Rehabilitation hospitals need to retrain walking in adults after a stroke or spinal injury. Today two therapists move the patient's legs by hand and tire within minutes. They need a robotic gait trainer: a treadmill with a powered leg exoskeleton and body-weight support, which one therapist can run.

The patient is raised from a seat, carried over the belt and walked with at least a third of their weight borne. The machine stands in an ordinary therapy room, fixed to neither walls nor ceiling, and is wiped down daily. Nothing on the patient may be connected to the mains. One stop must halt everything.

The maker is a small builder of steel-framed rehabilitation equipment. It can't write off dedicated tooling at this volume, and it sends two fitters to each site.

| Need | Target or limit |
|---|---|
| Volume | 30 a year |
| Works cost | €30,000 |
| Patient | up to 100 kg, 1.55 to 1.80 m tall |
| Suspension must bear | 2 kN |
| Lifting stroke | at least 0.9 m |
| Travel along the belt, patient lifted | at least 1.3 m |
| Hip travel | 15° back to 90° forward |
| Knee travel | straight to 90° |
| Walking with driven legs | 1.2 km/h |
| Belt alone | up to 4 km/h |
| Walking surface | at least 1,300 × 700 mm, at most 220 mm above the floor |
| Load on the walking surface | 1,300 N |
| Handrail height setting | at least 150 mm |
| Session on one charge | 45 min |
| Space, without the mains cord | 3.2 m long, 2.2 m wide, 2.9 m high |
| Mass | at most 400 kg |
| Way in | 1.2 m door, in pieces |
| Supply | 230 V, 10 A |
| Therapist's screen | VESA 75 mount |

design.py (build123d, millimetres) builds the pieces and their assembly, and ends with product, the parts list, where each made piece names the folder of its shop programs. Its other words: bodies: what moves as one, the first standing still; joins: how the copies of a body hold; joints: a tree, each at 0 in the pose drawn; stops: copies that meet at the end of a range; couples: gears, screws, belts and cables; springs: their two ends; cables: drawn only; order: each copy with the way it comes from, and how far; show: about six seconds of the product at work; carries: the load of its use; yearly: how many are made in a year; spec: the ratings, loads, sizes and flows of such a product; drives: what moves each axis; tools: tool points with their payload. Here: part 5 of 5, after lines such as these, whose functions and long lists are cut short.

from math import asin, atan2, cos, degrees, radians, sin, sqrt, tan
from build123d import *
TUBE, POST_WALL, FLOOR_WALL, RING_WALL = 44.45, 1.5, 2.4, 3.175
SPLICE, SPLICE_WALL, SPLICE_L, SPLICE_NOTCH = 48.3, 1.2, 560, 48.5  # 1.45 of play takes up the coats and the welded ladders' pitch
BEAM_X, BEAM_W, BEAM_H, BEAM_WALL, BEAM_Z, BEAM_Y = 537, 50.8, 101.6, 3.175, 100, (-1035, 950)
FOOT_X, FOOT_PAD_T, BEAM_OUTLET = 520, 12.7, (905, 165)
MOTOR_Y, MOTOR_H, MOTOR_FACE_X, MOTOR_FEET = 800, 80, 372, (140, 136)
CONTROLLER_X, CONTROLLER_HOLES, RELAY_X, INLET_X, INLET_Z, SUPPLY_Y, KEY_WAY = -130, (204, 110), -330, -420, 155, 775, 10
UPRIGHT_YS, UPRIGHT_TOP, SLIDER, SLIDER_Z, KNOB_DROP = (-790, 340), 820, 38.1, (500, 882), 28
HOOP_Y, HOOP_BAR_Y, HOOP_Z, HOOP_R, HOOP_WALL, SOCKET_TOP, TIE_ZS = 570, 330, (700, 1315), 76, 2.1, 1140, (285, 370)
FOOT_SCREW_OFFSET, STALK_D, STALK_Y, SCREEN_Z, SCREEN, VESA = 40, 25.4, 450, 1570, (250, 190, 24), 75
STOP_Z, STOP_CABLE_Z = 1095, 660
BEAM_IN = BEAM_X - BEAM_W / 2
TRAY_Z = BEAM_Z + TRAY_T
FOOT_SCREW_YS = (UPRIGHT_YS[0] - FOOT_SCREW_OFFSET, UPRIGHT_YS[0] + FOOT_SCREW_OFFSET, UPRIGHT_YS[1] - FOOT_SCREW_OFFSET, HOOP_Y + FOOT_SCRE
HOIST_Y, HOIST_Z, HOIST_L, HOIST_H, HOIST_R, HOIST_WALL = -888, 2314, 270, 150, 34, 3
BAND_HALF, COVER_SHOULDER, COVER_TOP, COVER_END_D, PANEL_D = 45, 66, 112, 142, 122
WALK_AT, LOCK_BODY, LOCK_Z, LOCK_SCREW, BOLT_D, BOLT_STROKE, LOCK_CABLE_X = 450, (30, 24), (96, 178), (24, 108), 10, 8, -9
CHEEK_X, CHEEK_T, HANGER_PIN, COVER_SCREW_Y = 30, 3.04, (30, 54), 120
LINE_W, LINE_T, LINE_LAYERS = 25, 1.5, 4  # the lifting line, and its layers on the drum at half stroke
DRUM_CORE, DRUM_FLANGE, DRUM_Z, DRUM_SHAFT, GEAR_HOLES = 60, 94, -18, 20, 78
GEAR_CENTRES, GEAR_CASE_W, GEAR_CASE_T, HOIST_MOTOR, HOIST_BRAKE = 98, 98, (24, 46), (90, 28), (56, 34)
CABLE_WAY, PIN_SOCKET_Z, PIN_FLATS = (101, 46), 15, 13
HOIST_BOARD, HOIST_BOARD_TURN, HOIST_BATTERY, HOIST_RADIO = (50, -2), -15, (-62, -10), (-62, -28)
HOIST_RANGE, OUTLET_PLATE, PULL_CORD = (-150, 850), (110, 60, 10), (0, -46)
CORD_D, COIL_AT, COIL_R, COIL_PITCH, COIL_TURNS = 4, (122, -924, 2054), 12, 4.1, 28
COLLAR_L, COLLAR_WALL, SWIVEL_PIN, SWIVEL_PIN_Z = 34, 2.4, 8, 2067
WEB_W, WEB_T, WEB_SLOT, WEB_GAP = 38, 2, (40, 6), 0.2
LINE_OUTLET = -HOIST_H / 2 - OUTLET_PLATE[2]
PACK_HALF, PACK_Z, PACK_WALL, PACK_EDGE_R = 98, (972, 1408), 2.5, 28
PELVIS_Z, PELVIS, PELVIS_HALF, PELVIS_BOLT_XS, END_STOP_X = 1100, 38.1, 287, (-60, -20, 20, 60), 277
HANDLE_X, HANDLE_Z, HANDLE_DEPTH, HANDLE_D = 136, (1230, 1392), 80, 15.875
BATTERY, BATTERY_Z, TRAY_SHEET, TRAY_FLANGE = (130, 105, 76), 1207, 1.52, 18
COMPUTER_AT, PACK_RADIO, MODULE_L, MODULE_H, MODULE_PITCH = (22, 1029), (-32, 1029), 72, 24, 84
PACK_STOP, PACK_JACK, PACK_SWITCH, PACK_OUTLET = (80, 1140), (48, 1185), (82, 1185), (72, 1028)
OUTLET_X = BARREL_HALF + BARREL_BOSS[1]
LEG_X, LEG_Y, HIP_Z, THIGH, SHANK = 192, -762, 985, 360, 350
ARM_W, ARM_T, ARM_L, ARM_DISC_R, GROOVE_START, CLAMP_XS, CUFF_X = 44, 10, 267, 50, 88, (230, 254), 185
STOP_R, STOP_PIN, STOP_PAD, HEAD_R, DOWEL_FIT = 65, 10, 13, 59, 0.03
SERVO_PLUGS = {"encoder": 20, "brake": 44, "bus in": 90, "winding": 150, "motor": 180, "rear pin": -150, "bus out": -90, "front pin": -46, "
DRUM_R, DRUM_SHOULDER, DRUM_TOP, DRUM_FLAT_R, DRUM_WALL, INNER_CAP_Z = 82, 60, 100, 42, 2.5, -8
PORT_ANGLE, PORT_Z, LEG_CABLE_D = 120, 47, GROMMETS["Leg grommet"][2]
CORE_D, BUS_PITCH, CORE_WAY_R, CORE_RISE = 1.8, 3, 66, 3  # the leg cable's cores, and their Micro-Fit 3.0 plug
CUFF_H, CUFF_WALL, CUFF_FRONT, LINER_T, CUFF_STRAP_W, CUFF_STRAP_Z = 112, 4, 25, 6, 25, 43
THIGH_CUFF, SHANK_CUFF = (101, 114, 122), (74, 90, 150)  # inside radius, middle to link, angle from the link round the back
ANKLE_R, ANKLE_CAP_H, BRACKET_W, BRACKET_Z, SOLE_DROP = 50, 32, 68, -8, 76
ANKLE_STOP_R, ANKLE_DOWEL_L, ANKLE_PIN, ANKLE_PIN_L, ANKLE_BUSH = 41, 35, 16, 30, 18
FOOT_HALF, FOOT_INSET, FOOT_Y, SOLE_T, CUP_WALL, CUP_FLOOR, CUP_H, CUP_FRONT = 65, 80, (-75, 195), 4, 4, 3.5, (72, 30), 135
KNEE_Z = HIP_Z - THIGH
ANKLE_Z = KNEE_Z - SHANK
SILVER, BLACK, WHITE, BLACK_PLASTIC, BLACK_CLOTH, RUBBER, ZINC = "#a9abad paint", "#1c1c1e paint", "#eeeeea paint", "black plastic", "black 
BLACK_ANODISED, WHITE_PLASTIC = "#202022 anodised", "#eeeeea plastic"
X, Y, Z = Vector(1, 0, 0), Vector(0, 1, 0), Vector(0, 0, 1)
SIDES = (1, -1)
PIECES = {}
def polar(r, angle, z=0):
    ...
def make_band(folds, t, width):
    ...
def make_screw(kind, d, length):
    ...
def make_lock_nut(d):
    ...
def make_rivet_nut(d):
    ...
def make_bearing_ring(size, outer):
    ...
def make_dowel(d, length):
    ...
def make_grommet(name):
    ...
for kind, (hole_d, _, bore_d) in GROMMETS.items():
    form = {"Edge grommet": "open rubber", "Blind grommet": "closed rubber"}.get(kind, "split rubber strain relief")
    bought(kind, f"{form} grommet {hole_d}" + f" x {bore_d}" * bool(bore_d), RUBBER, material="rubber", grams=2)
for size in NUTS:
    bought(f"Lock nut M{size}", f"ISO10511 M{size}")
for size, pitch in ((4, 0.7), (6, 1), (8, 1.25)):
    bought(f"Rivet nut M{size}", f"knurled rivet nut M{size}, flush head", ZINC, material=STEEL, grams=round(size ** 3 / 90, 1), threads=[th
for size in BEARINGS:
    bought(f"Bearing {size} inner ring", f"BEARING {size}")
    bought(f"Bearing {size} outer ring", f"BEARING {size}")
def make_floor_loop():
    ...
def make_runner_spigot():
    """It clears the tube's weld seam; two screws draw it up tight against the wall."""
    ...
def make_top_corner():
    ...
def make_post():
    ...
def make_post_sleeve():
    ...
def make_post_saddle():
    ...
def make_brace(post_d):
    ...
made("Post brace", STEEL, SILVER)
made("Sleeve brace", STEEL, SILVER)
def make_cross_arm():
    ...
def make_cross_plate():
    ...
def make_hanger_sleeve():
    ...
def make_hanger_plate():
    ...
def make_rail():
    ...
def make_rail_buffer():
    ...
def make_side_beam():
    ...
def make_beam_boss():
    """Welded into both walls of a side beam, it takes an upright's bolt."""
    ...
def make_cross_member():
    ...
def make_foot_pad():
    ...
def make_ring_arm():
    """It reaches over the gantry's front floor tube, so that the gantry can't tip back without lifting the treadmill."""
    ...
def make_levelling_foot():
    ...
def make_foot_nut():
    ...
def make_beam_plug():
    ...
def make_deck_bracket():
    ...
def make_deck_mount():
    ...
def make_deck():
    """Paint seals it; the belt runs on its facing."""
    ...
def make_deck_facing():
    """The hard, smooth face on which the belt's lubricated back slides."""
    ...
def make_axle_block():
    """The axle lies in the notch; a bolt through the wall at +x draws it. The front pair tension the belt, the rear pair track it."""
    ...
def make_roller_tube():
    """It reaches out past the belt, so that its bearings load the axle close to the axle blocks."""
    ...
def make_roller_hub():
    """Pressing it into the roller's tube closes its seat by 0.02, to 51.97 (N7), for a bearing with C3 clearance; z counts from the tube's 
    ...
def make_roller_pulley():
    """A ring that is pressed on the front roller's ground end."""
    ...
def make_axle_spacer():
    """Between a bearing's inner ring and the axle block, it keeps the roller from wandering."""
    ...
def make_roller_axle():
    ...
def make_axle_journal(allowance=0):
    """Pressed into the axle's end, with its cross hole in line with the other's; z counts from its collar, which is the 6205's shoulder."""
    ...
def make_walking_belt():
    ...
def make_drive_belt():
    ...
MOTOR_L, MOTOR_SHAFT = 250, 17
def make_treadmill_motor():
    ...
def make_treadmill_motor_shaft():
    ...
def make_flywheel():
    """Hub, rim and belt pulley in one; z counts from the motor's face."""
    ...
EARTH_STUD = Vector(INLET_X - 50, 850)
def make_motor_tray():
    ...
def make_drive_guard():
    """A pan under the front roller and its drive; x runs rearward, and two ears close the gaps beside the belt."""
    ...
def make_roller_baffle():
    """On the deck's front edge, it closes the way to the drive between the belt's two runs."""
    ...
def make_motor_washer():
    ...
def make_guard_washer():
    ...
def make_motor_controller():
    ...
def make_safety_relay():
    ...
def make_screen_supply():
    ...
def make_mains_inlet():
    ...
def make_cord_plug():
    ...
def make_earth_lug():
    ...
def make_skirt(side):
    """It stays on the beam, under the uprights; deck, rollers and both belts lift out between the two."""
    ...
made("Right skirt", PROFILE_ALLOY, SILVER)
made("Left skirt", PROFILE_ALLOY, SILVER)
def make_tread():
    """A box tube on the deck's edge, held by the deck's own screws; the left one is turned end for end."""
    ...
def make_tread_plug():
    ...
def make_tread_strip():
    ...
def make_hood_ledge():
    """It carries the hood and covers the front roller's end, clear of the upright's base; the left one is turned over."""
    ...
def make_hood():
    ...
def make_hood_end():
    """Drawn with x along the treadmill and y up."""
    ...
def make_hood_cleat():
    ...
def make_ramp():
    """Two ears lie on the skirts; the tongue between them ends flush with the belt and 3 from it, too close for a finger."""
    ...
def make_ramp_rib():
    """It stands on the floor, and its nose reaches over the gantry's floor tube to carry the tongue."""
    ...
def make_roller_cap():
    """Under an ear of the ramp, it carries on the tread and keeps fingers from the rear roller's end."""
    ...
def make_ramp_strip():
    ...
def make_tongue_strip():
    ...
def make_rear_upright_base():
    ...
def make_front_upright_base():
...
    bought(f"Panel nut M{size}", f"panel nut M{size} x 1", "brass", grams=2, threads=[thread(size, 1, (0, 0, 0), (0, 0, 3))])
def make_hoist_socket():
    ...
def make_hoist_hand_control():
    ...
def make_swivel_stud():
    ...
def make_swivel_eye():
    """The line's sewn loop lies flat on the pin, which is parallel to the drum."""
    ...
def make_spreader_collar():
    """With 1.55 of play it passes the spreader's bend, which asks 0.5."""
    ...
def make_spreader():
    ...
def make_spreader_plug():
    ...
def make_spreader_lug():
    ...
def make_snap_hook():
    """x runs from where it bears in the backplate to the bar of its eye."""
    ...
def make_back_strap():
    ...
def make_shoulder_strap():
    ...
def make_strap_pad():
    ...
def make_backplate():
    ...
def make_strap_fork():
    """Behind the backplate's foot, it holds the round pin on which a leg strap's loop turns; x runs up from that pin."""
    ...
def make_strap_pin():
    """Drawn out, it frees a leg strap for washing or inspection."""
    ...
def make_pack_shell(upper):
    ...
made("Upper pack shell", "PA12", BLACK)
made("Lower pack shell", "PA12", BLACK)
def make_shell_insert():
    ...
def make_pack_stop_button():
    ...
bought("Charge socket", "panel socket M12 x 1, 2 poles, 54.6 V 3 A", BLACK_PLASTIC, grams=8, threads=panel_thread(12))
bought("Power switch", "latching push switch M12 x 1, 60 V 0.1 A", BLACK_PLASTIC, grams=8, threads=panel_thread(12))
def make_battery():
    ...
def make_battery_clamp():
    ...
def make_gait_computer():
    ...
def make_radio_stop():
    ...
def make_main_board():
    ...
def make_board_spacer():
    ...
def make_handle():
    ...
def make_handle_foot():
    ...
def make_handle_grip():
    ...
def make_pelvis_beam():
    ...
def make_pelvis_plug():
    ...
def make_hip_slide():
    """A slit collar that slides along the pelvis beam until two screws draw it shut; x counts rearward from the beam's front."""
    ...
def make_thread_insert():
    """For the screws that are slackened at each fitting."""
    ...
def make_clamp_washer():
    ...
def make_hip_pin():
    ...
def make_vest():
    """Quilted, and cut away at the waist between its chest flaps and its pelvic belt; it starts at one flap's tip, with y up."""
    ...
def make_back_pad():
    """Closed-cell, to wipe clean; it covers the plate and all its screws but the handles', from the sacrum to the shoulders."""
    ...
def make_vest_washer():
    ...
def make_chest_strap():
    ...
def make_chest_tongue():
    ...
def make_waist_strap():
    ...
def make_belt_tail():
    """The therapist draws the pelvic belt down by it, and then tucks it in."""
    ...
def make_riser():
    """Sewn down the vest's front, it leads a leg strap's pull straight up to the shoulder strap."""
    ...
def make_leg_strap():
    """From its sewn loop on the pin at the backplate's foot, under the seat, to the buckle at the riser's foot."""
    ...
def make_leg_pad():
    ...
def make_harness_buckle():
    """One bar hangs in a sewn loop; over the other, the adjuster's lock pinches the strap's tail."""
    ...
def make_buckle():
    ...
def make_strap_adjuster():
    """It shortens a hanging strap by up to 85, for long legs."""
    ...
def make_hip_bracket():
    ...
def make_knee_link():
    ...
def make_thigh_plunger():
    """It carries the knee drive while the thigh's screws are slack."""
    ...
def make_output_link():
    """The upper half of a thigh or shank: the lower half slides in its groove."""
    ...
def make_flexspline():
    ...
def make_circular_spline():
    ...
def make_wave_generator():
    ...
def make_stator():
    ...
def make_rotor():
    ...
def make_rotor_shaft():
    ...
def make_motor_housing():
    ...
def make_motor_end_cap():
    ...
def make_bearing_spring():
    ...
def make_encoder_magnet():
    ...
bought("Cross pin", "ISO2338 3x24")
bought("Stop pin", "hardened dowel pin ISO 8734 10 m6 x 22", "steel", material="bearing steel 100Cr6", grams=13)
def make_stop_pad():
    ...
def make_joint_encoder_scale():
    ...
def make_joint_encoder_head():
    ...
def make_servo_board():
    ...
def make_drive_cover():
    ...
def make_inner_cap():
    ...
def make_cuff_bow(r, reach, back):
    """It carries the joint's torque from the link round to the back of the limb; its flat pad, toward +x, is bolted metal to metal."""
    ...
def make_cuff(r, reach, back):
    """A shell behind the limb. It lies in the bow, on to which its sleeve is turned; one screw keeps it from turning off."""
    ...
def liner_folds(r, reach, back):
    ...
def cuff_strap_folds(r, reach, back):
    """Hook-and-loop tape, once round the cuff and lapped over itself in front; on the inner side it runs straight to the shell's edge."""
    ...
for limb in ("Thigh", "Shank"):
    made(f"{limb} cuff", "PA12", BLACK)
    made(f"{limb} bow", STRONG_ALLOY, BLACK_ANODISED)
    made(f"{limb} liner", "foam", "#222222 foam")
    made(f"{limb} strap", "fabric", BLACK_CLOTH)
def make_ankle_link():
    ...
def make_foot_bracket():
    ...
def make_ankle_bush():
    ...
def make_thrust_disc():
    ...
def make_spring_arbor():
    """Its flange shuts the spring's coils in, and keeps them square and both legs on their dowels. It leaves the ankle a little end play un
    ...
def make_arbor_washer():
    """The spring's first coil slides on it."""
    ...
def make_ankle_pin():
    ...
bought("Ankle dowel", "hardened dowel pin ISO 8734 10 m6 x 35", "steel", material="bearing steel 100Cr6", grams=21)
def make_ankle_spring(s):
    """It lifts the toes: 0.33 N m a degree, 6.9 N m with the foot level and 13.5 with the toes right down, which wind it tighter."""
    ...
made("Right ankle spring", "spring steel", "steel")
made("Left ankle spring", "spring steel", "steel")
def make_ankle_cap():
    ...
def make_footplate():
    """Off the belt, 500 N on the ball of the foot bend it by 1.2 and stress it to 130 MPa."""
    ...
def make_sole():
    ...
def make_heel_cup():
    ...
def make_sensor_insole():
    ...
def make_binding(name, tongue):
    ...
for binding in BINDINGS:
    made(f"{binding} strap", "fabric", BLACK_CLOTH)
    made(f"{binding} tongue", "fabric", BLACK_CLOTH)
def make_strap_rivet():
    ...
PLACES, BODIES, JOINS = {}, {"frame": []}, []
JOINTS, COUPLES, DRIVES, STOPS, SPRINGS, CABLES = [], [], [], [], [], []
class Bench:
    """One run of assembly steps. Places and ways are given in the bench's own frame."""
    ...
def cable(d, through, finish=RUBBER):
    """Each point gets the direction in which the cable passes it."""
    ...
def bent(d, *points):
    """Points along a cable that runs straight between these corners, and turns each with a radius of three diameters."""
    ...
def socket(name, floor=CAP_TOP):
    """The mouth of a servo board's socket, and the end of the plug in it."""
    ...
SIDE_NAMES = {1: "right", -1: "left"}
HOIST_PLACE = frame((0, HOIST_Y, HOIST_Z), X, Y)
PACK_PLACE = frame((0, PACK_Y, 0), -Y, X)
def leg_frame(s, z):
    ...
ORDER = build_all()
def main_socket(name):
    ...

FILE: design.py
def lay_hoist_cables():
    hoist, pack = Bench("trolley", HOIST_PLACE), Bench("trunk", PACK_PLACE)
    for k in range(round(LINE_W / LINE_T)):
        x = (k + 0.5) * LINE_T - LINE_W / 2
        cable(LINE_T, hoist.route((0, DRUM_Z, x), (0, LINE_OUTLET, x)) + [["swivel eye", [x, HOIST_Y, SWIVEL_PIN_Z + SWIVEL_PIN / 2]]], BLACK_CLOTH)

    def into(name, run, drop=0):
        """To a socket of the servo board: down from that height, and straight for the last run."""
        mouth, plug = [(HOIST_BOARD_PLACE * Pos(p)).position for p in socket(name, 0)]
        corner = plug + (plug - mouth).normalized() * run
        return [corner - Z * drop] * bool(drop) + [corner, mouth]

    way = lambda s, dx, dy, *zs: [(s * CABLE_WAY[0] + dx, CABLE_WAY[1] + dy, z) for z in zs]
    radio = lambda dx, z: [Vector(HOIST_RADIO) + Vector(dx, dy, z) for dy in (36, 20)]
    battery = lambda dx, z: [Vector(HOIST_BATTERY) + Vector(dx, dy, z) for dy in (44, 61)]
    gear = lambda x, y, z, run: [DRUM_CENTRE + Vector(x, y + dy, CHEEK_OUT + z) for dy in (0, run)]
    keys = lambda dx, dy: [(dx, dy, COVER_TOP - 10), (dx, dy, COVER_TOP - 26)]
    hoist.lead(5, *battery(-4, -58), *way(-1, -5, 4, -58, -12), *radio(-30, -12))
    hoist.lead(5, *radio(-20, -12)[::-1], *way(-1, -2, -6, -12, -52), (-8, 42, -72), (-8, -30, -78), *into("bus in", 16, 34))
    hoist.lead(6, *gear(-GEAR_CENTRES, GEAR_CASE_W / 2, 18, 19), *way(1, 0, 0, 56, -62), (-21, 46, -56), *into("motor", 20))
    hoist.lead(3, *gear(10 - GEAR_CENTRES, GEAR_CASE_W / 2, 12, 10), *way(1, -4, -6, 46, -60), *into("winding", 11, 20))
    hoist.lead(3, *gear(-GEAR_CENTRES, HOIST_BRAKE[0] / 2, 36, 24), *way(-1, 4, -6, 60, -10), *radio(-10, -10))
    hoist.lead(3, *radio(0, -18)[::-1], *way(-1, 5, -5, -18, -46), (20, 40, -60), *into("brake", 11, 22))
    hoist.lead(3, *gear(6, 21, 53, 20), *way(1, 6, -3, 64, -64), *into("encoder", 7, 22))
    hoist.lead(3, *gear(-6, 21, 53, 40), *way(-1, 7, 0, 66, -10), *radio(10, -10))
    hoist.lead(4, (0, LOCK_Z[0], LOCK_CABLE_X), (0, 36, LOCK_CABLE_X), *radio(30, -18))
    for s, name, run in ((1, "front pin", []), (-1, "rear pin", [(-40, 58, -64)])):
        hoist.lead(3, (s * (HANGER_PIN[0] + 8), HANGER_PIN[1], -PIN_SOCKET_Z), *way(s, 4, 7, -PIN_SOCKET_Z, -64 if run else -44), *run, *into(name, 6 + 5 * len(run), 22 * len(run)))
    hoist.lead(4, *keys(0, 2), *way(-1, 1, 1, 64, -66), (20, 36, -84), *into("sensors", 13, 26))
    hoist.lead(3, *keys(-2, -2), *way(-1, -8, -2, 60, -66), *battery(-16, -66)[::-1])
    hoist.lead(3, *keys(2, -2), *way(-1, 2, 7, 68, -4), *radio(20, -10))
    hoist.lead(3, (0, 0, 10 - COVER_TOP), (0, 0, -92), (-40, 0, -84), (-40, 0, -CHEEK_OUT - 40))
    # The hand control's cord has 2.1 m in its coil, which draws out over the hoist's whole stroke.
    coil = [Vector(COIL_AT) + polar(COIL_R, 90 * k, -COIL_PITCH * k / 4) for k in range(4 * COIL_TURNS + 1)]
    cord = hoist.route((0, 0, COVER_TOP + 8), (0, -22, COVER_TOP + 28), (-14, -120, COVER_TOP + 26))
    cord += Bench("trunk").route(coil[0] + Vector(-6, -14, 30), *coil, coil[-1] + Vector(-6, 12, -30))
    cable(CORD_D, cord + pack.route((HANDLE_X - 5, 1550, 28), (HANDLE_X + 18, 1330, 28), (HANDLE_X + 18, HANDLE_Z[0] + 10, 38), (HANDLE_X + 8, HANDLE_Z[0] - 25, 52)), WHITE_PLASTIC)
    # Emergency lowering: the red cord lifts the brake, the patient's weight runs the gears backward, and the governor holds him to 0.1 m/s, without power.
    pull = [(*PULL_CORD, z) for z in (RELEASE_TIP.Z + 3, COVER_TOP - 5, COVER_TOP, COVER_TOP + 4)]
    cable(2, hoist.route(*pull, (-8, -70, COVER_TOP + 14), (-60, -280, COVER_TOP), (-62, -680, COVER_TOP)), "#c8281e plastic")


def lay_leg_cables(s):
    side, pack = SIDE_NAMES[s], Bench("trunk", PACK_PLACE)
    hip, knee, ankle = Bench("trunk", leg_frame(s, HIP_Z)), Bench(f"{side} thigh", leg_frame(s, KNEE_Z)), Bench(f"{side} shank", leg_frame(s, ANKLE_Z))

    def port(bench, ahead):
        """Straight out through the cover's grommet."""
        return bench.route(*[polar(DRUM_R + r, ahead * s * PORT_ANGLE, PORT_Z) for r in (-8, -1, 6, 10)])

    def round_the_motor(ahead, name):
        """The corners of the shorter way between housing and cover, from a port to a socket of the servo board."""
        start, (mouth, plug) = ahead * s * PORT_ANGLE, socket(name)
        turn = (SERVO_PLUGS[name] - start + 180) % 360 - 180
        steps = 1 + abs(turn) // 40
        low = [polar(CORE_WAY_R, start + turn * k / steps, PORT_Z) for k in range(steps)]
        return [polar(DRUM_R - 8, start, PORT_Z), *low, polar(CORE_WAY_R - 3, SERVO_PLUGS[name], plug.Z), mouth]

    across = lambda p: Z.cross(p).normalized()
    outward = lambda p: across(p).cross(Z)
    for bench, ahead, name in ((hip, s, "bus in"), (hip, -s, "bus out"), (knee, 1, "bus in")):  # the grommet grips the jacket, which ends just behind it; the ten cores go on singly
        jacket, low, *further, high, mouth = round_the_motor(ahead, name)
        for column, row in [(column, row) for column in range(-2, 3) for row in (-0.5, 0.5)]:
            bundled, spread = (across(low) * column - Z * row) * CORE_D, (across(high) * column + Z * row) * BUS_PITCH
            if further:  # on edge, along the housing
                bundled = (Z * column - across(low) * row) * CORE_D
            along = [p + (outward(p) * row + Z * column) * CORE_D + Z * (CORE_RISE * k) for k, p in enumerate(further, 1)]
            bench.lead(CORE_D, jacket + bundled, low + bundled + outward(low) * (row * CORE_D), *along, high + spread + outward(high) * (row * CORE_D), mouth + spread)
    depth, height = PACK_OUTLET
    inside = pack.route(*bent(LEG_CABLE_D, main_socket(f"{side} leg")[0], main_socket(f"{side} leg")[1] + Z * 44, (s * 78, 1250, 28), (s * 78, 1170, 24), (s * 76, 1110, depth - 6), (s * 76, height, depth), (s * OUTLET_X, height, depth)))
    loop = pack.route((s * (OUTLET_X + 10), height, depth), (s * 170, height - 6, depth - 6), (s * 210, 990, 42), (s * 236, 958, 26), (s * 268, 950, 20), (s * 294, 976, 22), (s * 292, 1016, 18), (s * 266, 1044, 2), (s * 244, 1044, -22))
    cable(LEG_CABLE_D, inside + loop + port(hip, -1)[::-1])
    slack = [(-48, 104, 47), (-20, 130, 46), (30, 118, 44), (72, 76, 42), (104, 40, 40), (142, 38, 40), (170, 78, 44), (206, 138, 46), (256, 150, 46), (294, 114, 47)]  # enough for the longest thigh
    cable(LEG_CABLE_D, port(hip, 1) + hip.route(*[(x, s * y, z) for x, y, z in slack[:2]]) + knee.route(*[(x - THIGH, s * y, z) for x, y, z in slack[2:]]) + port(knee, 1)[::-1])
    round_the_knee = knee.route(*[polar(r, -s * angle, z) for r, angle, z in ((101, 114, 46), (95, 100, 44), (86, 80, 40), (86, 55, 36))])
    waves = [(96, -18), (116, 20), (136, -20), (156, 20), (176, -20), (196, 20), (218, -22), (280, -26)]  # enough for the longest shank
    shank = round_the_knee + ankle.route(*[(x - SHANK, s * y, 34) for x, y in waves], (-40, s * -52, 14))
    cable(3, knee.route(*bent(3, *round_the_motor(-1, "sensors")[:0:-1], polar(DRUM_R - 5, -s * PORT_ANGLE, PORT_Z))) + port(knee, -1)[1:] + shank + ankle.route((-24, s * -54, -22), (14, s * -40, -34), (SOLE_DROP - CUP_FLOOR - 3, s * -40, -34), body=f"{side} foot"))


def lay_pack_cables():
    pack = Bench("trunk", PACK_PLACE)
    top = BATTERY_Z + BATTERY[1] / 2
    cable(9, pack.route((54, top, 50), (50, top + 22, 56), (22, top + 36, 60), *main_socket("battery")[::-1]))
    cable(3, pack.route((26 - PACK_HALF, *PACK_STOP[::-1]), (-56, PACK_STOP[1] + 6, 88), (-50, 1270, 88), (-46, 1370, 56), *main_socket("stop")[::-1]))
    for (depth, height), end in ((PACK_JACK, 40), (PACK_SWITCH, 64)):
        cable(3, pack.route((10 - PACK_HALF, height, depth), (22 - PACK_HALF, height + 6, depth - 4), (-BATTERY[0] / 2, height + 16, end)))
    for name, (x, y) in (("computer", COMPUTER_AT), ("radio", PACK_RADIO)):
        cable(5, pack.route(*main_socket(name), (x, 1360, 62), (x, 1270, 90), (x, 1140, 88), (x, y + 44, 60), (x, y + 20, MODULE_H)))


def lay_treadmill_cables():
    mill, top = Bench(), TRAY_Z + 70
    cable(8, mill.route((INLET_X - 12, BEAM_Y[1] + 52, INLET_Z), (INLET_X - 12, 1040, INLET_Z - 8), (INLET_X, 1130, 60), (-300, 1260, 5), (0, 1320, 4)))
    cable(7, mill.route((INLET_X, BEAM_Y[1] - 55, INLET_Z), (INLET_X + 12, 850, INLET_Z), (RELAY_X - 22.5, 825, INLET_Z)))
    cable(3, mill.route((INLET_X - 20, BEAM_Y[1] - 55, INLET_Z), (INLET_X - 38, 882, 140), EARTH_STUD + Vector(0, 32, TRAY_Z + 12), EARTH_STUD + Vector(0, 16, TRAY_Z + 2.2)), "#9bc020 plastic")
    mill.lead(5, (INLET_X + 16, BEAM_Y[1] - 55, INLET_Z), (INLET_X + 16, 872, INLET_Z), (INLET_X + 16, 845, TRAY_Z + 20), (INLET_X + 16, SUPPLY_Y + 46, TRAY_Z + 20))
    cable(7, mill.route((RELAY_X + 22.5, MOTOR_Y, 150), (CONTROLLER_X - 93, MOTOR_Y, 150)))
    for d, y in ((8, MOTOR_Y - 20), (4, MOTOR_Y + 20)):
        cable(d, mill.route((CONTROLLER_X + 93, y, 150), (40, y, 155), (MOTOR_FACE_X - MOTOR_L, y, 165)))
    out_y, out_z = BEAM_OUTLET

    def down_the_socket(shift, lift, slack, end):
        """Along inside the right beam, round its boss, and out ahead of the drive belt."""
        x, y, z = BEAM_X + shift, HOOP_Y + lift, out_z + lift
        return mill.route((x, y, 560), (x, y, 260), (x, y, 196), (BEAM_X + 4 * shift, y + 18, z + 6), (BEAM_X + 5.3 * shift, FOOT_SCREW_YS[3], z), (BEAM_X + 5 * shift, FOOT_SCREW_YS[3] + 30, z), (x + 6, out_y - 40, z),
                          *[(across, out_y + shift, z) for across in (BEAM_IN + 14, BEAM_IN, 450)], *slack, (end[0] + 20, out_y, 205), (end[0], 860, 208), end)

    for d, lift, end in ((4, -1.8, (INLET_X, SUPPLY_Y + 20, TRAY_Z + 32)), (3, 2.2, (CONTROLLER_X, 835, top))):  # the screen's supply and its serial link, with slack for the raised hoop
        screen = Bench(at=Pos(BEAM_X + lift, 0, 0)).route((0, STALK_Y - STALK_D / 2 - CHEEK_T, SCREEN_Z + 70), *[(0, STALK_Y, z) for z in (SCREEN_Z + 52, SCREEN_Z, STALK_Z + 40, STALK_Z)],
                                                          (0, STALK_Y + 24, HOOP_Z[1] - 2), (0, HOOP_Y - 22, HOOP_Z[1] - 22), (0, HOOP_Y, HOOP_Z[1] - HOOP_R - 20), (3, HOOP_Y, 1100))
        cable(d, screen + down_the_socket(3, lift, [(x, out_y + lift, z) for x, z in ((310, 285), (180, 125), (40, 235))], end))
    stop = mill.route((BEAM_X + 36, HOOP_Y - 25, STOP_Z - 34), (BEAM_X + 22, HOOP_Y - 60, 960), (BEAM_X, HOOP_Y - 70, 740), (BEAM_X, HOOP_Y - 50, STOP_CABLE_Z + 12), (BEAM_X, HOOP_Y - 28, STOP_CABLE_Z), (BEAM_X, HOOP_Y - 20, STOP_CABLE_Z), (BEAM_X, HOOP_Y - 13, STOP_CABLE_Z), (BEAM_X - 3, HOOP_Y, STOP_CABLE_Z - 18))
    cable(4, stop + down_the_socket(-3, 0, [(0, out_y + 12, 190)], (RELAY_X, 835, top + 10)))
    cable(4, mill.route((BEAM_X, UPRIGHT_YS[1] + 60, UPRIGHT_TOP - 50), (BEAM_X + 10, UPRIGHT_YS[1] + 90, 900), (BEAM_X + 30, HOOP_Y - 32, STOP_Z - 34)))


lay_hoist_cables()
lay_pack_cables()
lay_treadmill_cables()
for leg_side in SIDES:
    lay_leg_cables(leg_side)


def copies(name, piece):
    return [place * piece for place in PLACES[name]]


if __name__ == "__main__":
    assembly = Compound(children=[
        *copies("Edge grommet", make_grommet("Edge grommet")),  # Edge grommet
        *copies("Tube grommet", make_grommet("Tube grommet")),  # Tube grommet
        *copies("Leg grommet", make_grommet("Leg grommet")),  # Leg grommet
        *copies("Sensor grommet", make_grommet("Sensor grommet")),  # Sensor grommet
        *copies("Blind grommet", make_grommet("Blind grommet")),  # Blind grommet
        *copies("Floor loop", make_floor_loop()),  # Floor loop
        *copies("Runner spigot", make_runner_spigot()),  # Runner spigot
        *copies("Top corner", make_top_corner()),  # Top corner
        *copies("Post", make_post()),  # Post
        *copies("Post sleeve", make_post_sleeve()),  # Post sleeve
        *copies("Post saddle", make_post_saddle()),  # Post saddle
        *copies("Post brace", make_brace(TUBE)),  # Post brace
        *copies("Sleeve brace", make_brace(SPLICE_NOTCH)),  # Sleeve brace
        *copies("Cross arm", make_cross_arm()),  # Cross arm
        *copies("Cross plate", make_cross_plate()),  # Cross plate
        *copies("Hanger sleeve", make_hanger_sleeve()),  # Hanger sleeve
        *copies("Hanger plate", make_hanger_plate()),  # Hanger plate
        *copies("Rail", make_rail()),  # Rail
        *copies("Rail buffer", make_rail_buffer()),  # Rail buffer
        *copies("Side beam", make_side_beam()),  # Side beam
        *copies("Beam boss", make_beam_boss()),  # Beam boss
        *copies("Cross member", make_cross_member()),  # Cross member
        *copies("Foot pad", make_foot_pad()),  # Foot pad
        *copies("Ring arm", make_ring_arm()),  # Ring arm
        *copies("Levelling foot", make_levelling_foot()),  # Levelling foot
        *copies("Foot nut", make_foot_nut()),  # Foot nut
        *copies("Beam plug", make_beam_plug()),  # Beam plug
        *copies("Deck bracket", make_deck_bracket()),  # Deck bracket
        *copies("Deck mount", make_deck_mount()),  # Deck mount
        *copies("Deck", make_deck()),  # Deck
        *copies("Deck facing", make_deck_facing()),  # Deck facing
        *copies("Axle block", make_axle_block()),  # Axle block
        *copies("Roller tube", make_roller_tube()),  # Roller tube
        *copies("Roller hub", make_roller_hub()),  # Roller hub
        *copies("Roller pulley", make_roller_pulley()),  # Roller pulley
        *copies("Axle spacer", make_axle_spacer()),  # Axle spacer
        *copies("Roller axle", make_roller_axle()),  # Roller axle
        *copies("Axle journal", make_axle_journal()),  # Axle journal
        *copies("Walking belt", make_walking_belt()),  # Walking belt
        *copies("Drive belt", make_drive_belt()),  # Drive belt
        *copies("Treadmill motor", make_treadmill_motor()),  # Treadmill motor
        *copies("Treadmill motor shaft", make_treadmill_motor_shaft()),  # Treadmill motor shaft
        *copies("Flywheel", make_flywheel()),  # Flywheel
        *copies("Motor tray", make_motor_tray()),  # Motor tray
        *copies("Drive guard", make_drive_guard()),  # Drive guard
        *copies("Roller baffle", make_roller_baffle()),  # Roller baffle
        *copies("Motor washer", make_motor_washer()),  # Motor washer
        *copies("Guard washer", make_guard_washer()),  # Guard washer
        *copies("Motor controller", make_motor_controller()),  # Motor controller
        *copies("Safety relay", make_safety_relay()),  # Safety relay
        *copies("Screen supply", make_screen_supply()),  # Screen supply
        *copies("Mains inlet", make_mains_inlet()),  # Mains inlet
        *copies("Cord plug", make_cord_plug()),  # Cord plug
        *copies("Earth lug", make_earth_lug()),  # Earth lug
        *copies("Right skirt", make_skirt(1)),  # Right skirt
        *copies("Left skirt", make_skirt(-1)),  # Left skirt
        *copies("Tread", make_tread()),  # Tread
        *copies("Tread plug", make_tread_plug()),  # Tread plug
        *copies("Tread strip", make_tread_strip()),  # Tread strip
        *copies("Hood ledge", make_hood_ledge()),  # Hood ledge
        *copies("Hood", make_hood()),  # Hood
        *copies("Hood end", make_hood_end()),  # Hood end
        *copies("Hood cleat", make_hood_cleat()),  # Hood cleat
        *copies("Ramp", make_ramp()),  # Ramp
        *copies("Ramp rib", make_ramp_rib()),  # Ramp rib
        *copies("Roller cap", make_roller_cap()),  # Roller cap
        *copies("Ramp strip", make_ramp_strip()),  # Ramp strip
        *copies("Tongue strip", make_tongue_strip()),  # Tongue strip
        *copies("Rear upright base", make_rear_upright_base()),  # Rear upright base
        *copies("Front upright base", make_front_upright_base()),  # Front upright base
        *copies("Upright", make_upright()),  # Upright
        *copies("Hoop socket", make_hoop_socket()),  # Hoop socket
        *copies("Guide bush", make_guide_bush()),  # Guide bush
        *copies("Upright tie", make_upright_tie()),  # Upright tie
        *copies("Index boss", make_weld_boss()),  # Index boss
        *copies("Spreader boss", make_weld_boss()),  # Spreader boss
        *copies("Index pin", make_index_pin()),  # Index pin
        *copies("Handrail slider", make_handrail_slider()),  # Handrail slider
        *copies("Handrail arm", make_handrail_arm()),  # Handrail arm
        *copies("Handrail stub", make_handrail_stub()),  # Handrail stub
        *copies("Stub socket", make_stub_socket()),  # Stub socket
        *copies("Rail knob", make_rail_knob()),  # Rail knob
        *copies("Handrail", make_handrail()),  # Handrail
        *copies("Handrail grip", make_handrail_grip()),  # Handrail grip
        *copies("Arm plug", make_arm_plug()),  # Arm plug
        *copies("Stalk plug", make_stalk_plug()),  # Stalk plug
        *copies("Handrail plug", make_handrail_plug()),  # Handrail plug
        *copies("Front hoop", make_front_hoop()),  # Front hoop
        *copies("Hoop grip", make_hoop_grip()),  # Hoop grip
        *copies("Stalk saddle", make_stalk_saddle()),  # Stalk saddle
        *copies("Screen stalk", make_screen_stalk()),  # Screen stalk
        *copies("Screen plate", make_screen_plate()),  # Screen plate
        *copies("Screen", make_screen()),  # Screen
        *copies("Screen glass", make_screen_glass()),  # Screen glass
        *copies("Stop station", make_stop_station()),  # Stop station
        *copies("Stop button", make_stop_button()),  # Stop button
        *copies("Belt remote", make_belt_remote()),  # Belt remote
        *copies("Trolley plate", make_trolley_plate()),  # Trolley plate
        *copies("Trolley guide", make_trolley_guide()),  # Trolley guide
        *copies("Trolley lock", make_trolley_lock()),  # Trolley lock
        *copies("Trolley bolt", make_trolley_bolt()),  # Trolley bolt
        *copies("Trolley axle", make_trolley_axle()),  # Trolley axle
        *copies("Trolley wheel", make_trolley_wheel()),  # Trolley wheel
        *copies("Wheel clip", make_wheel_clip()),  # Wheel clip
        *copies("Load pin", make_load_pin()),  # Load pin
        *copies("Pin washer", make_pin_washer()),  # Pin washer
        *copies("Pin spacer", make_pin_spacer()),  # Pin spacer
        *copies("Hoist cheek", make_hoist_cheek()),  # Hoist cheek
        *copies("Gear cheek", make_gear_cheek()),  # Gear cheek
        *copies("Hoist gearmotor", make_hoist_gearmotor()),  # Hoist gearmotor
        *copies("Hoist shaft", make_hoist_shaft()),  # Hoist shaft
        *copies("Drum key", make_drum_key()),  # Drum key
        *copies("Drum", make_drum()),  # Drum
        *copies("Drum bush", make_drum_bush()),  # Drum bush
        *copies("Hoist battery", make_hoist_battery()),  # Hoist battery
        *copies("Hoist band", make_hoist_band()),  # Hoist band
        *copies("Hoist cover", make_hoist_cover()),  # Hoist cover
        *copies("Hoist panel", make_hoist_panel()),  # Hoist panel
        *copies("Hoist socket", make_hoist_socket()),  # Hoist socket
        *copies("Hoist hand control", make_hoist_hand_control()),  # Hoist hand control
        *copies("Swivel stud", make_swivel_stud()),  # Swivel stud
        *copies("Swivel eye", make_swivel_eye()),  # Swivel eye
        *copies("Spreader collar", make_spreader_collar()),  # Spreader collar
        *copies("Spreader", make_spreader()),  # Spreader
        *copies("Spreader plug", make_spreader_plug()),  # Spreader plug
        *copies("Spreader lug", make_spreader_lug()),  # Spreader lug
        *copies("Snap hook", make_snap_hook()),  # Snap hook
        *copies("Back strap", make_back_strap()),  # Back strap
        *copies("Shoulder strap", make_shoulder_strap()),  # Shoulder strap
        *copies("Strap pad", make_strap_pad()),  # Strap pad
        *copies("Backplate", make_backplate()),  # Backplate
        *copies("Strap fork", make_strap_fork()),  # Strap fork
        *copies("Strap pin", make_strap_pin()),  # Strap pin
        *copies("Upper pack shell", make_pack_shell(True)),  # Upper pack shell
        *copies("Lower pack shell", make_pack_shell(False)),  # Lower pack shell
        *copies("Shell insert", make_shell_insert()),  # Shell insert
        *copies("Pack stop button", make_pack_stop_button()),  # Pack stop button
        *copies("Charge socket", make_hoist_socket()),  # Charge socket
        *copies("Power switch", make_hoist_socket()),  # Power switch
        *copies("Battery", make_battery()),  # Battery
        *copies("Battery clamp", make_battery_clamp()),  # Battery clamp
        *copies("Gait computer", make_gait_computer()),  # Gait computer
        *copies("Radio stop", make_radio_stop()),  # Radio stop
        *copies("Main board", make_main_board()),  # Main board
        *copies("Board spacer", make_board_spacer()),  # Board spacer
        *copies("Handle", make_handle()),  # Handle
        *copies("Handle foot", make_handle_foot()),  # Handle foot
        *copies("Handle grip", make_handle_grip()),  # Handle grip
        *copies("Pelvis beam", make_pelvis_beam()),  # Pelvis beam
        *copies("Pelvis plug", make_pelvis_plug()),  # Pelvis plug
        *copies("Hip slide", make_hip_slide()),  # Hip slide
        *copies("Thread insert", make_thread_insert()),  # Thread insert
        *copies("Clamp washer", make_clamp_washer()),  # Clamp washer
        *copies("Hip pin", make_hip_pin()),  # Hip pin
        *copies("Vest", make_vest()),  # Vest
        *copies("Back pad", make_back_pad()),  # Back pad
        *copies("Vest washer", make_vest_washer()),  # Vest washer
        *copies("Chest strap", make_chest_strap()),  # Chest strap
        *copies("Chest tongue", make_chest_tongue()),  # Chest tongue
        *copies("Waist strap", make_waist_strap()),  # Waist strap
        *copies("Belt tail", make_belt_tail()),  # Belt tail
        *copies("Riser", make_riser()),  # Riser
        *copies("Leg strap", make_leg_strap()),  # Leg strap
        *copies("Leg pad", make_leg_pad()),  # Leg pad
        *copies("Harness buckle", make_harness_buckle()),  # Harness buckle
        *copies("Buckle", make_buckle()),  # Buckle
        *copies("Strap adjuster", make_strap_adjuster()),  # Strap adjuster
        *copies("Hip bracket", make_hip_bracket()),  # Hip bracket
        *copies("Knee link", make_knee_link()),  # Knee link
        *copies("Thigh plunger", make_thigh_plunger()),  # Thigh plunger
        *copies("Output link", make_output_link()),  # Output link
        *copies("Flexspline", make_flexspline()),  # Flexspline
        *copies("Circular spline", make_circular_spline()),  # Circular spline
        *copies("Wave generator", make_wave_generator()),  # Wave generator
        *copies("Stator", make_stator()),  # Stator
        *copies("Rotor", make_rotor()),  # Rotor
        *copies("Rotor shaft", make_rotor_shaft()),  # Rotor shaft
        *copies("Motor housing", make_motor_housing()),  # Motor housing
        *copies("Motor end cap", make_motor_end_cap()),  # Motor end cap
        *copies("Bearing spring", make_bearing_spring()),  # Bearing spring
        *copies("Encoder magnet", make_encoder_magnet()),  # Encoder magnet
        *copies("Cross pin", make_dowel(3, 24)),  # Cross pin
        *copies("Stop pin", make_dowel(STOP_PIN, 22)),  # Stop pin
        *copies("Stop pad", make_stop_pad()),  # Stop pad
        *copies("Joint encoder scale", make_joint_encoder_scale()),  # Joint encoder scale
        *copies("Joint encoder head", make_joint_encoder_head()),  # Joint encoder head
        *copies("Servo board", make_servo_board()),  # Servo board
        *copies("Drive cover", make_drive_cover()),  # Drive cover
        *copies("Inner cap", make_inner_cap()),  # Inner cap
        *copies("Thigh cuff", make_cuff(*THIGH_CUFF)),  # Thigh cuff
        *copies("Thigh bow", make_cuff_bow(*THIGH_CUFF)),  # Thigh bow
        *copies("Thigh liner", make_band(liner_folds(*THIGH_CUFF), LINER_T, CUFF_H)),  # Thigh liner
        *copies("Thigh strap", make_band(cuff_strap_folds(*THIGH_CUFF), WEB_T, CUFF_STRAP_W)),  # Thigh strap
        *copies("Shank cuff", make_cuff(*SHANK_CUFF)),  # Shank cuff
        *copies("Shank bow", make_cuff_bow(*SHANK_CUFF)),  # Shank bow
        *copies("Shank liner", make_band(liner_folds(*SHANK_CUFF), LINER_T, CUFF_H)),  # Shank liner
        *copies("Shank strap", make_band(cuff_strap_folds(*SHANK_CUFF), WEB_T, CUFF_STRAP_W)),  # Shank strap
        *copies("Ankle link", make_ankle_link()),  # Ankle link
        *copies("Foot bracket", make_foot_bracket()),  # Foot bracket
        *copies("Ankle bush", make_ankle_bush()),  # Ankle bush
        *copies("Thrust disc", make_thrust_disc()),  # Thrust disc
        *copies("Ankle pin", make_ankle_pin()),  # Ankle pin
        *copies("Spring arbor", make_spring_arbor()),  # Spring arbor
        *copies("Arbor washer", make_arbor_washer()),  # Arbor washer
        *copies("Ankle dowel", make_dowel(STOP_PIN, ANKLE_DOWEL_L)),  # Ankle dowel
        *copies("Right ankle spring", make_ankle_spring(1)),  # Right ankle spring
        *copies("Left ankle spring", make_ankle_spring(-1)),  # Left ankle spring
        *copies("Ankle cap", make_ankle_cap()),  # Ankle cap
        *copies("Footplate", make_footplate()),  # Footplate
        *copies("Sole", make_sole()),  # Sole
        *copies("Heel cup", make_heel_cup()),  # Heel cup
        *copies("Sensor insole", make_sensor_insole()),  # Sensor insole
        *copies("Instep strap", make_binding("Instep", False)),  # Instep strap
        *copies("Instep tongue", make_binding("Instep", True)),  # Instep tongue
        *copies("Toe strap", make_binding("Toe", False)),  # Toe strap
        *copies("Toe tongue", make_binding("Toe", True)),  # Toe tongue
        *copies("Strap rivet", make_strap_rivet()),  # Strap rivet
        *copies("Lock nut M4", make_lock_nut(4)),  # Lock nut M4
        *copies("Lock nut M8", make_lock_nut(8)),  # Lock nut M8
        *copies("Rivet nut M4", make_rivet_nut(4)),  # Rivet nut M4
        *copies("Rivet nut M6", make_rivet_nut(6)),  # Rivet nut M6
        *copies("Rivet nut M8", make_rivet_nut(8)),  # Rivet nut M8
        *copies("Bearing 6205 inner ring", make_bearing_ring("6205", False)),  # Bearing 6205 inner ring
        *copies("Bearing 6205 outer ring", make_bearing_ring("6205", True)),  # Bearing 6205 outer ring
        *copies("Bearing 6802 inner ring", make_bearing_ring("6802", False)),  # Bearing 6802 inner ring
        *copies("Bearing 6802 outer ring", make_bearing_ring("6802", True)),  # Bearing 6802 outer ring
        *copies("Bearing 6801 inner ring", make_bearing_ring("6801", False)),  # Bearing 6801 inner ring
        *copies("Bearing 6801 outer ring", make_bearing_ring("6801", True)),  # Bearing 6801 outer ring
        *copies("Panel nut M12", make_panel_nut(12)),  # Panel nut M12
        *copies("Panel nut M16", make_panel_nut(16)),  # Panel nut M16
        *copies("Tapping screw 4.2x19", make_screw("Tapping screw", 4.2, 19)),  # Tapping screw 4.2x19
        *copies("Button screw M8x35 with nylon patch", make_screw("Button screw", 8, 35)),  # Button screw M8x35 with nylon patch
        *copies("Cap screw M8x50 with thread lock", make_screw("Cap screw", 8, 50)),  # Cap screw M8x50 with thread lock
        *copies("Set screw M6x12 with thread lock", make_screw("Set screw", 6, 12)),  # Set screw M6x12 with thread lock
        *copies("Cap screw M8x20", make_screw("Cap screw", 8, 20)),  # Cap screw M8x20
        *copies("Button screw M6x16 with nylon patch", make_screw("Button screw", 6, 16)),  # Button screw M6x16 with nylon patch
        *copies("Cap screw M4x10 with thread lock", make_screw("Cap screw", 4, 10)),  # Cap screw M4x10 with thread lock
        *copies("Cap screw M4x10", make_screw("Cap screw", 4, 10)),  # Cap screw M4x10
        *copies("Button screw M5x12 with nylon patch", make_screw("Button screw", 5, 12)),  # Button screw M5x12 with nylon patch
        *copies("Hex bolt M10x30 with thread lock", make_screw("Hex bolt", 10, 30)),  # Hex bolt M10x30 with thread lock
        *copies("Button screw M6x10 with nylon patch", make_screw("Button screw", 6, 10)),  # Button screw M6x10 with nylon patch
        *copies("Button screw M8x16 with nylon patch", make_screw("Button screw", 8, 16)),  # Button screw M8x16 with nylon patch
        *copies("Hex bolt M8x16 with thread lock", make_screw("Hex bolt", 8, 16)),  # Hex bolt M8x16 with thread lock
        *copies("Hex bolt M8x60", make_screw("Hex bolt", 8, 60)),  # Hex bolt M8x60
        *copies("Hex bolt M8x65", make_screw("Hex bolt", 8, 65)),  # Hex bolt M8x65
        *copies("Cap screw M10x20 with thread lock", make_screw("Cap screw", 10, 20)),  # Cap screw M10x20 with thread lock
        *copies("Cap screw M4x35", make_screw("Cap screw", 4, 35)),  # Cap screw M4x35
        *copies("Cap screw M5x10 with thread lock", make_screw("Cap screw", 5, 10)),  # Cap screw M5x10 with thread lock
        *copies("Countersunk screw M8x16 with thread lock", make_screw("Countersunk screw", 8, 16)),  # Countersunk screw M8x16 with thread lock
        *copies("Cap screw M3x6 with thread lock", make_screw("Cap screw", 3, 6)),  # Cap screw M3x6 with thread lock
        *copies("Cap screw M3x10 with thread lock", make_screw("Cap screw", 3, 10)),  # Cap screw M3x10 with thread lock
        *copies("Hex bolt M8x80", make_screw("Hex bolt", 8, 80)),  # Hex bolt M8x80
        *copies("Button screw M8x55", make_screw("Button screw", 8, 55)),  # Button screw M8x55
        *copies("Cap screw M4x8 with thread lock", make_screw("Cap screw", 4, 8)),  # Cap screw M4x8 with thread lock
        *copies("Cap screw M3x12 with thread lock", make_screw("Cap screw", 3, 12)),  # Cap screw M3x12 with thread lock
        *copies("Countersunk screw M6x20 with thread lock", make_screw("Countersunk screw", 6, 20)),  # Countersunk screw M6x20 with thread lock
        *copies("Countersunk screw M4x14 with thread lock", make_screw("Countersunk screw", 4, 14)),  # Countersunk screw M4x14 with thread lock
        *copies("Countersunk screw M6x12 with thread lock", make_screw("Countersunk screw", 6, 12)),  # Countersunk screw M6x12 with thread lock
        *copies("Cap screw M8x60", make_screw("Cap screw", 8, 60)),  # Cap screw M8x60
        *copies("Cap screw M4x65 with thread lock", make_screw("Cap screw", 4, 65)),  # Cap screw M4x65 with thread lock

        *copies("Cap screw M4x25 with thread lock", make_screw("Cap screw", 4, 25)),  # Cap screw M4x25 with thread lock
        *copies("Cap screw M8x25", make_screw("Cap screw", 8, 25)),  # Cap screw M8x25
        *copies("Countersunk screw M4x12 with thread lock", make_screw("Countersunk screw", 4, 12)),  # Countersunk screw M4x12 with thread lock
        *copies("Button screw M6x20 with nylon patch", make_screw("Button screw", 6, 20)),  # Button screw M6x20 with nylon patch
        *copies("Cap screw M5x16 with thread lock", make_screw("Cap screw", 5, 16)),  # Cap screw M5x16 with thread lock
        *copies("Button screw M6x25 with nylon patch", make_screw("Button screw", 6, 25)),  # Button screw M6x25 with nylon patch
        *copies("Cap screw M6x50 with thread lock", make_screw("Cap screw", 6, 50)),  # Cap screw M6x50 with thread lock
    ])

# One stride of a leg from heel strike: hip, knee and ankle in degrees. For the first eight phases the sole is on the belt and goes back with it.
# In the last four the spring holds the toes up against the foot's 1.3 N m.
# At 1.2 km/h it asks 95 degrees a second of the hip and 107 of the knee, 126 at the most, of their 175; with the legs on, the belt is held to 1.6 km/h.
STRIDE = [(24.1, -20.1, 10), (16.6, -11.2, -5.5), (17, -21.4, 4.4), (13.8, -24.7, 10.9), (8.6, -24.1, 15.4), (1.4, -19.1, 17.7), (-5.5, -14.3, 18.1), (-8.1, -17.8, 19.2), (-11, -37, 17), (6, -56, 17), (23, -57, 17), (31, -39, 17)]
PHASE_SECONDS, BELT_MOTOR_SPEED, WINCH_CARRYING, WINCH_WALKING = 0.18, 1850, -75, 29


def legs_at(phase):
    leads = (("right", 0), ("left", len(STRIDE) // 2))
    return {f"{side} {name}": angle for side, lead in leads for name, angle in zip(("hip", "knee", "ankle"), STRIDE[(phase + lead) % len(STRIDE)])}


def session():
    show = [{"move": move, "seconds": 0.9} for move in ({"winch": WINCH_CARRYING}, {"trolley": WALK_AT, "winch": WINCH_CARRYING / 2, **legs_at(0)}, {"trolley lock": BOLT_STROKE, "winch": WINCH_WALKING})]
    for phase in range(1, 2 * len(STRIDE) + 1):
        show.append({"move": {"belt motor": phase * PHASE_SECONDS * BELT_MOTOR_SPEED, **legs_at(phase)}, "seconds": PHASE_SECONDS, "steady": True})
    return show


product = {
    "name": "Robotic gait trainer: leg exoskeleton on a rail hoist over a treadmill",
    "yearly": 30,
    "pieces": PIECES,
    "bodies": BODIES,
    "joins": JOINS,
    "joints": JOINTS,
    "stops": STOPS,
    "couples": COUPLES,
    "springs": SPRINGS,
    "drives": DRIVES,
    # A patient of 100 kg hangs in the vest and its leg straps, with his middle over the hips; each shank cuff moves a lower leg of 6 kg.
    "tools": [{"on": "Vest-1", "at": [0, LEG_Y, PELVIS_Z], "payload_kg": 100}]
    + [{"on": f"Shank cuff-{k}", "at": [s * (LEG_X - SHANK_CUFF[1]), LEG_Y, KNEE_Z - CUFF_X], "payload_kg": 6} for k, s in enumerate(SIDES, 1)],
    # 48 V, 30 A and 56 A peak: backpack battery (9 mm) with its power switch and charge socket (3 mm each). For each leg the main board has a 20 A fuse, a 35 A relay
    #   and a soft-start transistor switch in series. A 9 mm cable with four 0.75 mm2 cores and four contacts a pole (15 A, 28 A peak), and CAN, runs to the hip's servo board
    #   and on to the knee's. Each servo board drives its stator by three leads (14 A peak), and reads the rotor's magnet, the winding's thermistor (1.5 mm), the joint
    #   encoder (2.5 mm) and, at the knee, the insole (3 mm). Braking current passes the open switches by diodes, to the battery or, above 57 V, the main board's chopper.
    #   The chopper (8.5 A) and the surge diode have a 15 A fuse of their own. All five servo boards are alike: sockets that a place doesn't need stay empty.
    # 12 V, 1 A: main board's converter, behind a 4 A fuse, for the gait computer and the radio stop (5 mm each) and the relay coils. One contact each of the pack's
    #   stop button (3 mm) and the radio stop feeds the relay coils, the other the transistors' enable; the computer reads both switches of each leg before it starts.
    # 24 V, 7 A and 10 A peak: hoist battery, one contact of each relay of the hoist's radio stop (5 mm), a fifth servo board: gear motor (6 mm), its Hall sensors and
    #   thermistor, its encoder, each load pin (3 mm each), hand control (4 mm). The brake coil's lead (3 mm) passes the other contact of each relay, so a stop drops the
    #   brake whatever the board or the motor feeds. Lowering returns 56 W, 1.1 kJ a stroke, to the battery, which the charger (3 mm, left cover) fills to 90 % only.
    #   The load pins stop the winch at overload or a slack line, and the encoder at the ends of its travel; past those, the cam limit switch (3 mm) opens the radio stop.
    #   The hand control's off key opens the battery's switch input (3 mm). Its release key (3 mm) has the radio stop draw the trolley's bolt (4 mm), once the belt stands;
    #   the bolt's switch, on the guard input, must be shut before the safety relay lets the belt run.
    # 230 V, 10 A: fused and switched inlet, safety relay, motor controller (7 mm), 180 V motor (8 mm) and its encoder (4 mm). An earth wire goes to the stud
    #   on the tray, which is welded to the frame; controller and motor are earthed through their own cables.
    # 24 V, 1.25 A: the screen's own supply (4 mm), fed from the inlet ahead of the safety relay (5 mm), so that it stays on through a stop; a serial link (3 mm) goes
    #   to the motor controller. Stop station and belt remote (4 mm) open the safety relay. It and the two radio stops pass a stop
    #   every way, so either button cuts belt, legs and hoist by contacts, as a lost link does.
    "cables": CABLES,
    "order": ORDER,
    "show": session(),
    "carries": [{"on": ["Deck-1"], "newtons": 1300}],
    "spec": {
        "grams": 345000,
        "volts": 230,
        "watts": 1500,
        "loads": [{"on": "Backplate-1", "newtons": 2000, "way": [0, 0, -1]}],  # the suspension bears twice the patient
        "mates": [["Screen plate-1", "VESA 75"]],
    },
}
